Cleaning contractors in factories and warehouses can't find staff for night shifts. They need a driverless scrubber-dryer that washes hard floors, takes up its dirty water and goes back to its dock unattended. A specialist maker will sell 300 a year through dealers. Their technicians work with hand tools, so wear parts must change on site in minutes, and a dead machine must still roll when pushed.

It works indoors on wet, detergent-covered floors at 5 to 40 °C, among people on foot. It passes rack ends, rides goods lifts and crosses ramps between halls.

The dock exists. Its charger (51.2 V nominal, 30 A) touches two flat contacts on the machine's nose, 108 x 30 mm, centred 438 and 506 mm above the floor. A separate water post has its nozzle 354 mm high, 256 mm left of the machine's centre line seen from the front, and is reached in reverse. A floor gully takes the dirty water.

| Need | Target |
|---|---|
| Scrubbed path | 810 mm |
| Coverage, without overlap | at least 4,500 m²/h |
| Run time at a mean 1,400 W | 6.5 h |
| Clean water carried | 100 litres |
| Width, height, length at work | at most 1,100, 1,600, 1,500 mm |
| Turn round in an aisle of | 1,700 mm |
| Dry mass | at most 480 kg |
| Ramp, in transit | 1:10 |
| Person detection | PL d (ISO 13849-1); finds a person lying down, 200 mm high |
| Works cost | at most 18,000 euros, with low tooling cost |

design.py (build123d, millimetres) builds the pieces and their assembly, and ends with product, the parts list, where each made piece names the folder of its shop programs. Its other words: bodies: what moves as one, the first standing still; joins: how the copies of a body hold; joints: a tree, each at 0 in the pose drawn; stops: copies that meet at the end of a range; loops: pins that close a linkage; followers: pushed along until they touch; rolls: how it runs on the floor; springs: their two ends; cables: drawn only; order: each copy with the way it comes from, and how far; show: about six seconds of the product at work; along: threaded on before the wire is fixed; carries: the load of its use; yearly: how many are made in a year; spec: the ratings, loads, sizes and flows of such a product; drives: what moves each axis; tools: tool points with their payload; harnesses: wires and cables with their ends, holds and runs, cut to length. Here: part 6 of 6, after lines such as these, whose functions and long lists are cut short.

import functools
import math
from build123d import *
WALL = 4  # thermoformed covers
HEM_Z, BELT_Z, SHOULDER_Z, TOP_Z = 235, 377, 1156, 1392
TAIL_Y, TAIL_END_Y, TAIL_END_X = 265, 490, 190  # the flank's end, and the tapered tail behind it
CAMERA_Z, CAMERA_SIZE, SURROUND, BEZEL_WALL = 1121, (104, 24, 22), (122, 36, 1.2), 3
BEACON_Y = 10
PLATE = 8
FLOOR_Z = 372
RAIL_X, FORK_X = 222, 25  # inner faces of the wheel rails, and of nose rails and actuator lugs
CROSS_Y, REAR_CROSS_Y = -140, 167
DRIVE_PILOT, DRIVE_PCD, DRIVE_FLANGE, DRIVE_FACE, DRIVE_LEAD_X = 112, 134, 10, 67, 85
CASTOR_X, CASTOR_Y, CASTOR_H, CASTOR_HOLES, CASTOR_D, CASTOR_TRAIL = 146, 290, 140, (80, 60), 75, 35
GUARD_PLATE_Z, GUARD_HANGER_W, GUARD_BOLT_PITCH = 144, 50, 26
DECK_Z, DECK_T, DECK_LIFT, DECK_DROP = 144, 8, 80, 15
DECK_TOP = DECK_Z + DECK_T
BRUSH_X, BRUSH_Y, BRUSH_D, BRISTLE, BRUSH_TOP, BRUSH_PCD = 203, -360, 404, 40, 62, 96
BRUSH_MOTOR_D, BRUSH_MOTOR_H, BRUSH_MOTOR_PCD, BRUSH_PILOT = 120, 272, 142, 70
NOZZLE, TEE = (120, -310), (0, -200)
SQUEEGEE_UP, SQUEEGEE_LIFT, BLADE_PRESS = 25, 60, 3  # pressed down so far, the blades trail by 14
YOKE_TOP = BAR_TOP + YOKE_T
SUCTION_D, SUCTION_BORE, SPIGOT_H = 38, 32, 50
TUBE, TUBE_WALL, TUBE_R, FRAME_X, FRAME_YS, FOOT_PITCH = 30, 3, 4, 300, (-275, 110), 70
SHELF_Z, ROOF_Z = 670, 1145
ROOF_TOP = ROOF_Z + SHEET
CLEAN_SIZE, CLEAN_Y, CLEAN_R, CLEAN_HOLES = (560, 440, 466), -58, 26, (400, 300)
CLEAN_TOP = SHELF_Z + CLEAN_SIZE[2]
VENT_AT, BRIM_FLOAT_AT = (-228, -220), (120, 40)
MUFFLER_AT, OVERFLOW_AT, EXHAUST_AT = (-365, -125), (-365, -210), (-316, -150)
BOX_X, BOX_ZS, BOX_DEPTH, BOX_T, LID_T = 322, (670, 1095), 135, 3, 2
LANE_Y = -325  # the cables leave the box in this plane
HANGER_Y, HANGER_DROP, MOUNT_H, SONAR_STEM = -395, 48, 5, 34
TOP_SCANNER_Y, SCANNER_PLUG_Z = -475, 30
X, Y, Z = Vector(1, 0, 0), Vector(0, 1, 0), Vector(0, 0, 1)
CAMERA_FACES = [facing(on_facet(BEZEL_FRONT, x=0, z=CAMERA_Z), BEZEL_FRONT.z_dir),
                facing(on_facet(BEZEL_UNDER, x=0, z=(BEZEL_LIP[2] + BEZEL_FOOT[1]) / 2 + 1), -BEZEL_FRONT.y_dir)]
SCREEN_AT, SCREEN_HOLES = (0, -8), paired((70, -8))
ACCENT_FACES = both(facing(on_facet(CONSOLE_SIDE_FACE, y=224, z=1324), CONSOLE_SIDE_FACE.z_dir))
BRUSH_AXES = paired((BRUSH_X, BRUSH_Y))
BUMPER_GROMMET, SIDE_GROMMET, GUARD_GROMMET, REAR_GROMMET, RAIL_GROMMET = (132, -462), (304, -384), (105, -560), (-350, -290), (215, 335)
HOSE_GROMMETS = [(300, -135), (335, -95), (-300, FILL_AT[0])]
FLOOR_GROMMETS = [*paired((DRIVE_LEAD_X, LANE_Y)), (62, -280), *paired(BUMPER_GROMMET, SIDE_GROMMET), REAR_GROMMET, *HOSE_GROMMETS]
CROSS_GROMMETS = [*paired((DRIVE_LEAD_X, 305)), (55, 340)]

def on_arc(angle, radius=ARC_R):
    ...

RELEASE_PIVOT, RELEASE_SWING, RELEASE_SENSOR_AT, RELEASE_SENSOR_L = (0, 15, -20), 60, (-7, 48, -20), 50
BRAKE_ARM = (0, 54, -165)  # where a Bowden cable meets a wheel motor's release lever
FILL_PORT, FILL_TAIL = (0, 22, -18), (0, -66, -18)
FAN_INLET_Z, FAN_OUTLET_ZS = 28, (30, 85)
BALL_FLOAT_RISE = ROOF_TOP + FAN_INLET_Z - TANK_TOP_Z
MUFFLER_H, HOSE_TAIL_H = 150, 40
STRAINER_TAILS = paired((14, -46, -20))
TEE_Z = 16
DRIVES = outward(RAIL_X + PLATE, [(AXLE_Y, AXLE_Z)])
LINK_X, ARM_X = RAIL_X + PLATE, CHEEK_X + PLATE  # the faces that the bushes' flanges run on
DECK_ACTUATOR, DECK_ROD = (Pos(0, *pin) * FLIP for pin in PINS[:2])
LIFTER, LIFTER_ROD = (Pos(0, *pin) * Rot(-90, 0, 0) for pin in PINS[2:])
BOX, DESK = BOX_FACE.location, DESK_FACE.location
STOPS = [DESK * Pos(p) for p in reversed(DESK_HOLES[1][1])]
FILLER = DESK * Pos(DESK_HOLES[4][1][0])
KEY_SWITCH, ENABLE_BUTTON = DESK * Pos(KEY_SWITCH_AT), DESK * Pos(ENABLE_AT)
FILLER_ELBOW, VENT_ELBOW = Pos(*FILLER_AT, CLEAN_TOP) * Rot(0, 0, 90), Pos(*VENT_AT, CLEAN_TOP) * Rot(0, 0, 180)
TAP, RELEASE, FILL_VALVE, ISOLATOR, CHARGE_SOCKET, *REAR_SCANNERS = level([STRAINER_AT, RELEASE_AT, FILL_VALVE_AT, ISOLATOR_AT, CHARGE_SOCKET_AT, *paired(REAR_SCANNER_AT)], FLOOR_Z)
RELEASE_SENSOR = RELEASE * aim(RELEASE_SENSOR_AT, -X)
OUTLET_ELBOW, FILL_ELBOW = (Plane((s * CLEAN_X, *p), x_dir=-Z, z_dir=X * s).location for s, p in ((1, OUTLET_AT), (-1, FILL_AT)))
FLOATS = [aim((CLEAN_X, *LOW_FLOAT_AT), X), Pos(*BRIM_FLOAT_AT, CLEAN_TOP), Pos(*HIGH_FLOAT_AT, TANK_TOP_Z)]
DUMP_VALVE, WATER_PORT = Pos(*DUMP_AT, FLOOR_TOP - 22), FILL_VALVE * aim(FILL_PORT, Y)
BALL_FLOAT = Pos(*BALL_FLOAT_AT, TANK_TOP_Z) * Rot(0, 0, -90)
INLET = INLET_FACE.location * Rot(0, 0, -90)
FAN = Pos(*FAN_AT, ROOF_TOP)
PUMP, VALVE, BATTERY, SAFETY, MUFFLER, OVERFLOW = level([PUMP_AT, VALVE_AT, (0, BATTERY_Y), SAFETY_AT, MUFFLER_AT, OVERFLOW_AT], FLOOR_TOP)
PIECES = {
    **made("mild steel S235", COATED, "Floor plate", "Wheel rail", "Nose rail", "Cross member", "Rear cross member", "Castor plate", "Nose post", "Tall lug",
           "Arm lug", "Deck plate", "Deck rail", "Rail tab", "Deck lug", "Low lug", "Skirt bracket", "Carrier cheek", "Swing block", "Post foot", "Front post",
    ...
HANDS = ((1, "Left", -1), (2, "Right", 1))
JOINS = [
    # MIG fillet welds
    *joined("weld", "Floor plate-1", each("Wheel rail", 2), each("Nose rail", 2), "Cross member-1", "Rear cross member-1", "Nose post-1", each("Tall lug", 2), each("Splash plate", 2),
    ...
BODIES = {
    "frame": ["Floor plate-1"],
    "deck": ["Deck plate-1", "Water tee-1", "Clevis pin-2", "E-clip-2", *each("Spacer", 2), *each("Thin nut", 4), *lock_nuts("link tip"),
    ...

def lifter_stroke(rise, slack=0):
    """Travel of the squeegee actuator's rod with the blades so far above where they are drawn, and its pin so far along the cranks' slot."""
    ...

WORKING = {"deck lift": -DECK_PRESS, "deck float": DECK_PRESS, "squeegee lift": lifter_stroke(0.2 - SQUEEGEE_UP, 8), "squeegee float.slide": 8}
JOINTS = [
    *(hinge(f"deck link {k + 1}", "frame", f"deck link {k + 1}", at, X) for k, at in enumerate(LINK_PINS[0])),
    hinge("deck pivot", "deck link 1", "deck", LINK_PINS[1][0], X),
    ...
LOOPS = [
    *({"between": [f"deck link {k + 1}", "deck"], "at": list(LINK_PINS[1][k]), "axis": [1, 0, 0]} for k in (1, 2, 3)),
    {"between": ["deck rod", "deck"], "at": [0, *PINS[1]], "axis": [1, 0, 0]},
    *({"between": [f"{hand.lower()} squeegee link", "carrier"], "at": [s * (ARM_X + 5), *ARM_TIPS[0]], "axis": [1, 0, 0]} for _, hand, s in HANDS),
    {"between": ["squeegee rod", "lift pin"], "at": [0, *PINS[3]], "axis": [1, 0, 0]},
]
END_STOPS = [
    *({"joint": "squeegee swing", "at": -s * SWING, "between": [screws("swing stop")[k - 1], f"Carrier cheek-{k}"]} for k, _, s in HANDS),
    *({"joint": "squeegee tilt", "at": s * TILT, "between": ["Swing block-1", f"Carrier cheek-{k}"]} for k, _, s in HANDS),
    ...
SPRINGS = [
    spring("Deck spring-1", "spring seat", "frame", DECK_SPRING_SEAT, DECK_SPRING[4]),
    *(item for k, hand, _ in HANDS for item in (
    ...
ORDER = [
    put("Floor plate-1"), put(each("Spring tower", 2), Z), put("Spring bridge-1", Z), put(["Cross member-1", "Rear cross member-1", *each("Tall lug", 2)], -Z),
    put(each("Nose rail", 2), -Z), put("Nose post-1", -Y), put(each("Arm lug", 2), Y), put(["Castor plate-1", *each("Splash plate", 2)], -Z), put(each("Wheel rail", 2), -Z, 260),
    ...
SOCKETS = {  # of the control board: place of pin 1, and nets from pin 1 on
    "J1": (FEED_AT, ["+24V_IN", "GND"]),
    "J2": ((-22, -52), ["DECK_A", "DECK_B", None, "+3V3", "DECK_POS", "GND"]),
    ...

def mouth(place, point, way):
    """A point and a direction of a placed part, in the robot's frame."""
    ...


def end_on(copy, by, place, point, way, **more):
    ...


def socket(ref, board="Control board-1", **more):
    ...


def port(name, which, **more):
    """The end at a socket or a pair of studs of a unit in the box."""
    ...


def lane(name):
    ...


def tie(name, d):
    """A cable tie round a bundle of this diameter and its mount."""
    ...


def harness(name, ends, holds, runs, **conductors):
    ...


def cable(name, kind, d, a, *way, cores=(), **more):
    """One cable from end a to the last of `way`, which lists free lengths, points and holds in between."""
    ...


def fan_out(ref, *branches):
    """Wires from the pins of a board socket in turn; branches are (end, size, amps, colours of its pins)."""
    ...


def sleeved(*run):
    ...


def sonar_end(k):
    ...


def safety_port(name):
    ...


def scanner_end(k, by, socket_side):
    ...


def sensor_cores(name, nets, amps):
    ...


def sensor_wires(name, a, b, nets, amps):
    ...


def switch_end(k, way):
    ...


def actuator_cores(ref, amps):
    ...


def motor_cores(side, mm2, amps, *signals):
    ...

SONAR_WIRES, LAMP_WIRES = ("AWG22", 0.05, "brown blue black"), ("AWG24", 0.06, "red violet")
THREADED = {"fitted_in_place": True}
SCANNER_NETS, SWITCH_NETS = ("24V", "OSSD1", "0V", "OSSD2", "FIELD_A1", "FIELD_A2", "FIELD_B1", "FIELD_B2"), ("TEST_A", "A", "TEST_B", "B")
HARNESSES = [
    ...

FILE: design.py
    *(cable(f"{hand} bumper", "4x0.25 cable", 4, switch_end(k, X * -s), 295, [s * GUARD_GROMMET[0], GUARD_GROMMET[1], GUARD_PLATE_Z], [s * 115, -510, 230], tie(f"{hand.lower()} bumper", 4),
            210, [s * BUMPER_GROMMET[0], BUMPER_GROMMET[1], FLOOR_Z], safety_port(f"{hand.lower()} bumper"), cores=sensor_cores(f"{hand} bumper", SWITCH_NETS, 0.01)) for k, hand, s in HANDS),
    *(cable(f"{hand} side", "4x0.25 cable", 4, switch_end(k + 2, Z), 320, [s * SIDE_GROMMET[0], SIDE_GROMMET[1], FLOOR_Z], tie(f"{hand.lower()} side", 4),
            225, safety_port(f"{hand.lower()} side"), cores=sensor_cores(f"{hand} side", SWITCH_NETS, 0.01)) for k, hand, s in HANDS),
    *(cable(f"{hand} drive", "10x0.25 screened hybrid motor cable", 11, end_on(f"Drive motor-{k}", "lead", DRIVES[k - 1], (0, 53, DRIVE_LEAD_X - LINK_X), Y),
            760, [s * DRIVE_LEAD_X, CROSS_Y, CROSS_GROMMETS[0][1]], [s * DRIVE_LEAD_X, LANE_Y, FLOOR_Z], lane(f"{hand.lower()} drive"), 38, port("traction", hand.lower(), **THREADED),
            cores=motor_cores(f"{hand} wheel", 2.5, 15, "5V", "0V", "A", "B", "Z", "BRAKE+", "BRAKE-")) for k, hand, s in HANDS),
    *(cable(f"{hand} brush", "8x0.25 hybrid robot cable", 8, end_on(f"Brush motor-{k}", "lead", Pos(*BRUSH_AXES[k - 1], DECK_TOP), (0, -24, BRUSH_MOTOR_H - 12), -Y),
            360, [s * BRUSH_X, -500, 510], {"by": f"Cable clamp-{k}", "at": [s * BRUSH_X, HANGER_Y, BOX_ZS[0] - HANGER_DROP], "along": [0, 1, 0]},
            97, lane(f"{hand.lower()} brush"), 50, port(f"{hand.lower()} brush", "motor", **THREADED),
            cores=motor_cores(f"{hand} brush", 1.5, 12, "5V", "0V", "HALL1", "HALL2", "HALL3")) for k, hand, s in HANDS),
    cable("Deck lift", "5x0.5 cable", 6, end_on("Deck actuator-1", "lead", DECK_ACTUATOR, (0, 42, 4), -Z), 290, lane("deck lift"), 285, socket("J2"), cores=actuator_cores("J2", 2)),
    cable("Squeegee lift", "5x0.5 cable", 6, end_on("Squeegee actuator-1", "lead", LIFTER, (0, 42, 4), -Z), 710, [CROSS_GROMMETS[2][0], CROSS_Y, CROSS_GROMMETS[2][1]],
          [*FLOOR_GROMMETS[2], FLOOR_Z], lane("squeegee lift"), 285, socket("J3"), cores=actuator_cores("J3", 2)),
    cable("Left scanner", "Cat6", 6, scanner_end(1, "M12 8", 1), 330, lane("left scanner"), 255, port("computer", "left scanner")),
    cable("Right scanner", "Cat6", 6, scanner_end(2, "M12 8", 1), 330, lane("right scanner"), 615, [150, -405, 770], [-100, -410, 930], port("computer", "right scanner")),
    cable("Top scanner", "Cat6", 6, end_on("Top scanner-1", "M12 8", Pos(0, TOP_SCANNER_Y, ROOF_TOP), (0, 56, SCANNER_PLUG_Z), Y),
          340, [-150, -335, 1195], lane("top scanner"), 39, port("computer", "top scanner"), amps=0.4),
    *(cable(name.capitalize(), "USB cable", 4, end_on(f"Depth camera-{k + 1}", "USB-C", CAMERA_FACES[k].location, (0, 0, -CAMERA_SIZE[2] - 1), -Z, row=[1, 0, 0]),
            410, [-110 - 30 * (1 - k), -440, 1125], lane(name), 37, port("computer", name), amps=0.7) for k, name in enumerate(("upper camera", "lower camera"))),
    cable("Screen", "USB cable", 5, end_on("Touchscreen-1", "USB-C", DESK, (*SCREEN_AT, -WALL - 2), -Z), 420, tie("screen", 5), 315, lane("screen"), 41, port("computer", "screen"), amps=1),
    harness("Rear loom", {"board": socket("J6", keyed="label"), "sonar": sonar_end(3), "dump": end_on("Dump valve-1", "M8 3", DUMP_VALVE, (0, -66, -29), -Y),
                          "fill": end_on("Fill valve-1", "lead", FILL_VALVE, (-36, -45, FILL_PORT[2]), -Y),
                          "watch": safety_port("release"), "lever": end_on("Release sensor-1", "M12 4", RELEASE_SENSOR, (0, 0, RELEASE_SENSOR_L), Z),
                          **{f"safety{k}": safety_port(f"{hand.lower()} rear scanner") for k, hand, _ in HANDS},
                          **{f"scanner{k}": end_on(f"Rear scanner-{k}", "M12 8", REAR_SCANNERS[k - 1], (0, -36, -22), -Y, **THREADED) for k in (1, 2)}},
            {"lane": lane("rear"), "post": {"tie": "Front post-1", "at": [-FRAME_X, FRAME_YS[0] - TUBE / 2 - 6, 560], "along": [0, 0, 1]},
             "floor": tie("rear loom", 9), "fork": {"at": [-130, -545, 540], "along": [1, 0.4, 0]},
             "sill": tie("sill", 10), "arch": tie("arch", 10), "tail": tie("tail", 9), "release": tie("release", 6)},
            [sleeved("board", 700, [100, -385, 745], [-200, -385, 730], "lane", 125, "post"), ["post", 240, "sonar"], sleeved("post", 275, "floor", 330, [-BRUSH_X, -555, 510], "fork"),
             *(sleeved("fork", length, end) for end, length in (("safety1", 140), ("safety2", 165), ("watch", 175))),
             sleeved("post", 350, [*REAR_GROMMET, FLOOR_Z], "sill", 290, "arch", 240, [-RAIL_X, *RAIL_GROMMET], "tail", 255, "release", 165, "scanner2"),
             sleeved("arch", 115, "dump"), sleeved("arch", 235, "fill"), sleeved("tail", 150, "scanner1"), sleeved("tail", 190, "lever")],
            wires=[*fan_out("J6", ("sonar", *SONAR_WIRES), ("dump", "AWG22", 0.2, "red green"), ("fill", "AWG22", 0.3, "red yellow")),
                   *sensor_wires("Release", "watch", "lever", SCANNER_NETS[:4], 0.05),
                   *(wire for k, hand, _ in HANDS for wire in sensor_wires(f"{hand} rear scanner", f"safety{k}", f"scanner{k}", SCANNER_NETS, 0.2))]),
    harness("Front loom", {"board": socket("J4"), **{f"sonar{k}": sonar_end(k) for k in (1, 2)},
                           **{f"{size.lower()}{k}": socket("J1", f"{size} light board-{k}") for size in ("Long", "Short") for k in (1, 2)}},
            {"lane": lane("front"), "nose": tie("nose", 7)},
            [sleeved("board", 285, "lane", 420, [100, -450, 610], "nose"), *(["nose", length, f"{end}{k}"] for end, length in (("sonar", 325), ("long", 120), ("short", 165)) for k in (1, 2))],
            wires=fan_out("J4", ("sonar1", *SONAR_WIRES), ("sonar2", *SONAR_WIRES), *((end, *LAMP_WIRES) for end in ("long1", "long2", "short1", "short2")))),
    harness("Side loom", {"board": socket("J5"), "pump": end_on("Pump-1", "lead", PUMP, (0, -30, 57), Z), "valve": end_on("Solenoid valve-1", "lead", VALVE, (0, -36, 40), Z),
                          "float": end_on("Side float switch-1", "lead", FLOATS[0], (0, 0, 16), Z), "sonar": sonar_end(4)},
            {"lane": lane("side"), "post": {"tie": "Front post-2", "at": [FRAME_X, FRAME_YS[0] - TUBE / 2 - 3.5, 560], "along": [0, 0, 1]}},
            [sleeved("board", 280, "lane", 125, "post"), ["post", 230, [335, -305, 520], "pump"], ["post", 270, [220, -275, 470], "valve"], ["post", 445, [410, -240, 560], "float"], ["post", 240, "sonar"]],
            wires=fan_out("J5", ("pump", "AWG20", 1.7, "red grey"), ("valve", "AWG22", 0.3, "red green"), ("float", "AWG22", 0.01, "white blue"), ("sonar", *SONAR_WIRES))),
    harness("Top loom", {"board": socket("J7"), "beacon": end_on("Beacon-1", "JST XH 2", Pos(0, BEACON_Y, TOP_Z), (0, 0, -18), -Z),
                         "float": end_on("Long float switch-1", "lead", FLOATS[2], (0, 0, 16), Z), "brim": end_on("Float switch-1", "lead", FLOATS[1], (0, 0, 16), Z),
                         **{f"lamp{k}": end_on(f"Accent lamp-{k}", "JST PH 2", ACCENT_FACES[k - 1].location, (0, 0, -20), -Z) for k in (1, 2)},
                         **{f"stop{k}": end_on(f"Stop button-{k}", "M8 4", STOPS[k - 1], (0, 0, -47), -Z) for k in (1, 2)},
                         "enable": end_on("Enable button-1", "JST XH 4", ENABLE_BUTTON, (0, 0, -47), -Z)},
            {"lane": lane("top"), "roof": tie("roof", 8), "left": tie("left stop", 6), "right": tie("right stop", 5)},
            [sleeved("board", 100, "lane", 330, "roof"), ["roof", 350, "beacon"], ["roof", 370, "float"], ["roof", 185, "brim"],
             sleeved("roof", 490, [-60, 50, 1180], [-205, 60, 1215], "left"), sleeved("roof", 330, [205, -15, 1205], "right"),
             sleeved("left", 200, [-315, 110, 1215], "stop1"), sleeved("right", 220, [315, 90, 1215], "stop2"), ["left", 310, "lamp1"], ["right", 340, "lamp2"],
             sleeved("left", 180, "enable")],
            wires=[*fan_out("J7", ("beacon", "AWG22", 0.1, "red yellow"), ("lamp1", *LAMP_WIRES), ("lamp2", *LAMP_WIRES), *((end, "AWG22", 0.01, "white blue") for end in ("float", "brim"))),
                   *([SOCKETS["J7"][1][13 + k], f"board.{14 + k}", f"enable.{k}", f"AWG22 {colour}", 0.01] for k, colour in enumerate(("red", "pink", "red", "violet"), 1)),
                   *(wire for channel, pin, contact in (("A", 11, 1), ("B", 13, 3)) for wire in (
                       [f"TEST_{channel}", f"board.{pin}", f"stop1.{contact}", "AWG22 red", 0.2], [f"LINK_{channel}", f"stop1.{contact + 1}", f"stop2.{contact}", "AWG22 grey", 0.2],
                       [f"BUTTON_{channel}", f"stop2.{contact + 1}", f"board.{pin + 1}", "AWG22 orange", 0.2]))]),
    # solution: tank, tap and strainer, pump, valve, tee, nozzles. With the strainer's bowl off, the tap drains the tank.
    cable("Outlet hose", "PU hose 12x8", 12, end_on("Tank elbow-1", "fitting", OUTLET_ELBOW, (26, 0, 24), X), 630, [*HOSE_GROMMETS[0], FLOOR_Z], [295, -60, 305], tie("outlet", 12),
          154, end_on("Tap and strainer-1", "fitting", TAP, STRAINER_TAILS[0], -Y)),
    cable("Pump hose", "PU hose 12x8", 12, end_on("Tap and strainer-1", "fitting", TAP, STRAINER_TAILS[1], -Y), 154, tie("return", 12),
          600, [332, -25, 305], [*HOSE_GROMMETS[1], FLOOR_Z], [345, -115, 560], end_on("Pump-1", "fitting", PUMP, (-16, 20, 82), Z)),
    cable("Valve hose", "black PU hose 8x6", 8, end_on("Pump-1", "fitting", PUMP, (16, 20, 82), Z), 535, [310, -315, 600], end_on("Solenoid valve-1", "fitting", VALVE, (0, 0, 60), Z)),
    cable("Deck hose", "black PU hose 8x6", 8, end_on("Solenoid valve-1", "fitting", VALVE, (0, 0, -PLATE - 12), -Z), 410, [130, -180, 215], [65, -110, 185],
          end_on("Water tee-1", "fitting", Pos(*TEE, DECK_TOP), (0, 22, TEE_Z), Y)),
    *(cable(f"{hand} nozzle hose", "black PU hose 8x6", 8, end_on("Water tee-1", "fitting", Pos(*TEE, DECK_TOP), (s * 22, 0, TEE_Z), X * s),
            155, end_on(f"Water nozzle-{k}", "fitting", Pos(s * NOZZLE[0], NOZZLE[1], DECK_TOP), (0, 20, TEE_Z), Y)) for k, hand, s in HANDS),
    # the dock fills the tank until the brim float shuts the fill valve, which it does on the board without the microcontroller
    cable("Dock hose", "PU hose 12x8", 12, end_on("Fill valve-1", "fitting", FILL_VALVE, FILL_TAIL, -Y),
          610, [-275, 100, 305], [*HOSE_GROMMETS[2], FLOOR_Z], tie("hose", 12), 435, end_on("Tank elbow-2", "fitting", FILL_ELBOW, (26, 0, 24), X)),
]

product = {
    "name": "Autonomous floor scrubber-dryer, 810 mm",
    "yearly": 300,
    "pieces": PIECES,
    "bodies": BODIES,
    "joins": JOINS,
    "joints": JOINTS,
    "loops": LOOPS,
    "stops": END_STOPS,
    "springs": SPRINGS,
    "followers": [{"joint": f"{hand.lower()} {which} switch", "between": [f"Switch plunger-{n}", striker], "toward": -1}
                  for k, hand, _ in HANDS for which, n, striker in (("bumper", k, f"Guard cleat-{k}"), ("side", k + 2, f"Side guard cleat-{2 * k - 1}"))],
    "drives": [
        *({"joint": f"{hand.lower()} wheel", "by": [f"Drive motor-{k}", f"Drive output-{k}"], "rated": 42, "peak": 75, "speed": 815, "brake": True} for k, hand, _ in HANDS),
        *({"joint": f"{hand.lower()} brush", "by": [f"Brush motor-{k}", f"Brush shaft-{k}"], "rated": 19, "peak": 31, "speed": 1590} for k, hand, _ in HANDS),
        # The bridges hold both actuators to 1.9 A; their brake is a self-locking screw
        {"joint": "deck lift", "by": ["Deck actuator-1", "Deck actuator rod-1"], "rated": 900, "peak": 900, "speed": 12, "brake": True},
        {"joint": "squeegee lift", "by": ["Squeegee actuator-1", "Squeegee actuator rod-1"], "rated": 950, "peak": 950, "speed": 10, "brake": True},
    ],
    "tools": [{"on": "Solution tank-1", "at": [0, CLEAN_Y, (SHELF_Z + CLEAN_TOP) / 2], "payload_kg": 100}],  # the water
    "rolls": {"along": [0, -1, 0], "wheels": [["left wheel", "Wheel-1"], ["right wheel", "Wheel-2"], ["left castor wheel", "Castor wheel-1"],
                                              ["right castor wheel", "Castor wheel-2"], ["nose wheel", "Nose castor wheel-1"]]},
    "harnesses": HARNESSES,
    # Ribbed stretch hoses: squeegee to recovery tank, ball float to fan, fan to muffler, filler neck to solution tank, its vent to the overflow; their cuffs grip the spigots
    "cables": [
        {"d": 42, "finish": "black rubber", "through": [["squeegee", [*on_arc(0), YOKE_TOP + SPIGOT_H], [0, 0, 1]], ["frame", [0, TAIL_END_Y + 42, 430], [0, 0, 1]],
                                                       ["frame", *mouth(INLET, (60, 0, 48), -X)]]},
        {"d": 42, "finish": "black rubber", "through": [["frame", *mouth(FAN, (0, 110, FAN_INLET_Z), Y)],
                                                       ["frame", *mouth(BALL_FLOAT, (70, 0, BALL_FLOAT_RISE), -X)]]},
        {"d": 34, "finish": "black rubber", "through": [["frame", *mouth(FILLER_ELBOW, (40, 0, 36), X)], ["frame", *mouth(FILLER, (0, 0, -40), Z)]]},
        {"d": 42, "finish": "black rubber", "through": [["frame", [*EXHAUST_AT, ROOF_TOP + FAN_OUTLET_ZS[0]], [0, 0, -1]], ["frame", *mouth(MUFFLER, (0, 0, MUFFLER_H), -Z)]]},
        {"d": 34, "finish": "black rubber", "through": [["frame", *mouth(VENT_ELBOW, (40, 0, 36), X)], ["frame", [-334, VENT_AT[1], CLEAN_TOP - 40], [0, 0, -1]],
                                                       ["frame", *mouth(OVERFLOW, (0, 0, HOSE_TAIL_H), -Z)]]},
        # Bowden cables from the hand lever under the tail, which frees both brakes so that the robot can be pushed
        *({"d": 5, "finish": "black plastic", "through": [["frame", *mouth(RELEASE, (9 * s, -45, -20), -Y)], ["frame", [CASTOR_X - 28 + 6 * s, REAR_CROSS_Y, 275], [0.3, -1, -0.7]],
                                                          ["frame", [55 + 35 * s, 80, 222], [s / 2 - 1.2, -1, 0]], ["frame", *mouth(DRIVES[k - 1], BRAKE_ARM, -Y)]]} for k, _, s in HANDS),
    ],
    "order": ORDER,
    "carries": [{"on": ["Shelf-1"], "newtons": 1000}, {"on": ["Floor plate-1"], "newtons": 1400}],  # full tanks
    "show": [
        {"move": {**dict.fromkeys(WORKING, 0), "deck lift": DECK_LIFT - DECK_DROP}, "seconds": 1},
        {"move": {"roll": 300}, "seconds": 1},
        {"move": {"deck lift": 0, "squeegee lift": lifter_stroke(0.2 - SQUEEGEE_UP)}, "seconds": 0.8},
        {"move": WORKING, "seconds": 0.4},
        {"move": {"roll": 800, "left brush": 1080, "right brush": -1080, "squeegee swing": 12}, "seconds": 1.5, "steady": True},
        {"move": {"roll": 1300, "left brush": 2160, "right brush": -2160, "squeegee swing": -12}, "seconds": 1.5, "steady": True},
        {"move": {"squeegee swing": 0, **dict.fromkeys(WORKING, 0)}, "seconds": 0.8},
    ],
    "spec": {"size": [950, None, 1435], "grams": 415000, "volts": 51.2, "watts": 1400, "run_hours": 6.5,
             "loads": [{"in": "Recovery tank-1", "bar": 0.2}],  # the fan's vacuum with the hose blocked, stated as a pressure
             "flows": [{"of": "air", "bar": 0.2, "in": mouth(INLET, (55, 0, 48), X)[0], "out": mouth(BALL_FLOAT, (65, 0, BALL_FLOAT_RISE), X)[0], "bore": 15},
                       {"of": "water", "bar": 0.05, "in": mouth(FILLER_ELBOW, (35, 0, 36), X)[0], "out": mouth(OUTLET_ELBOW, (22, 0, 24), X)[0], "bore": 6}]},
}
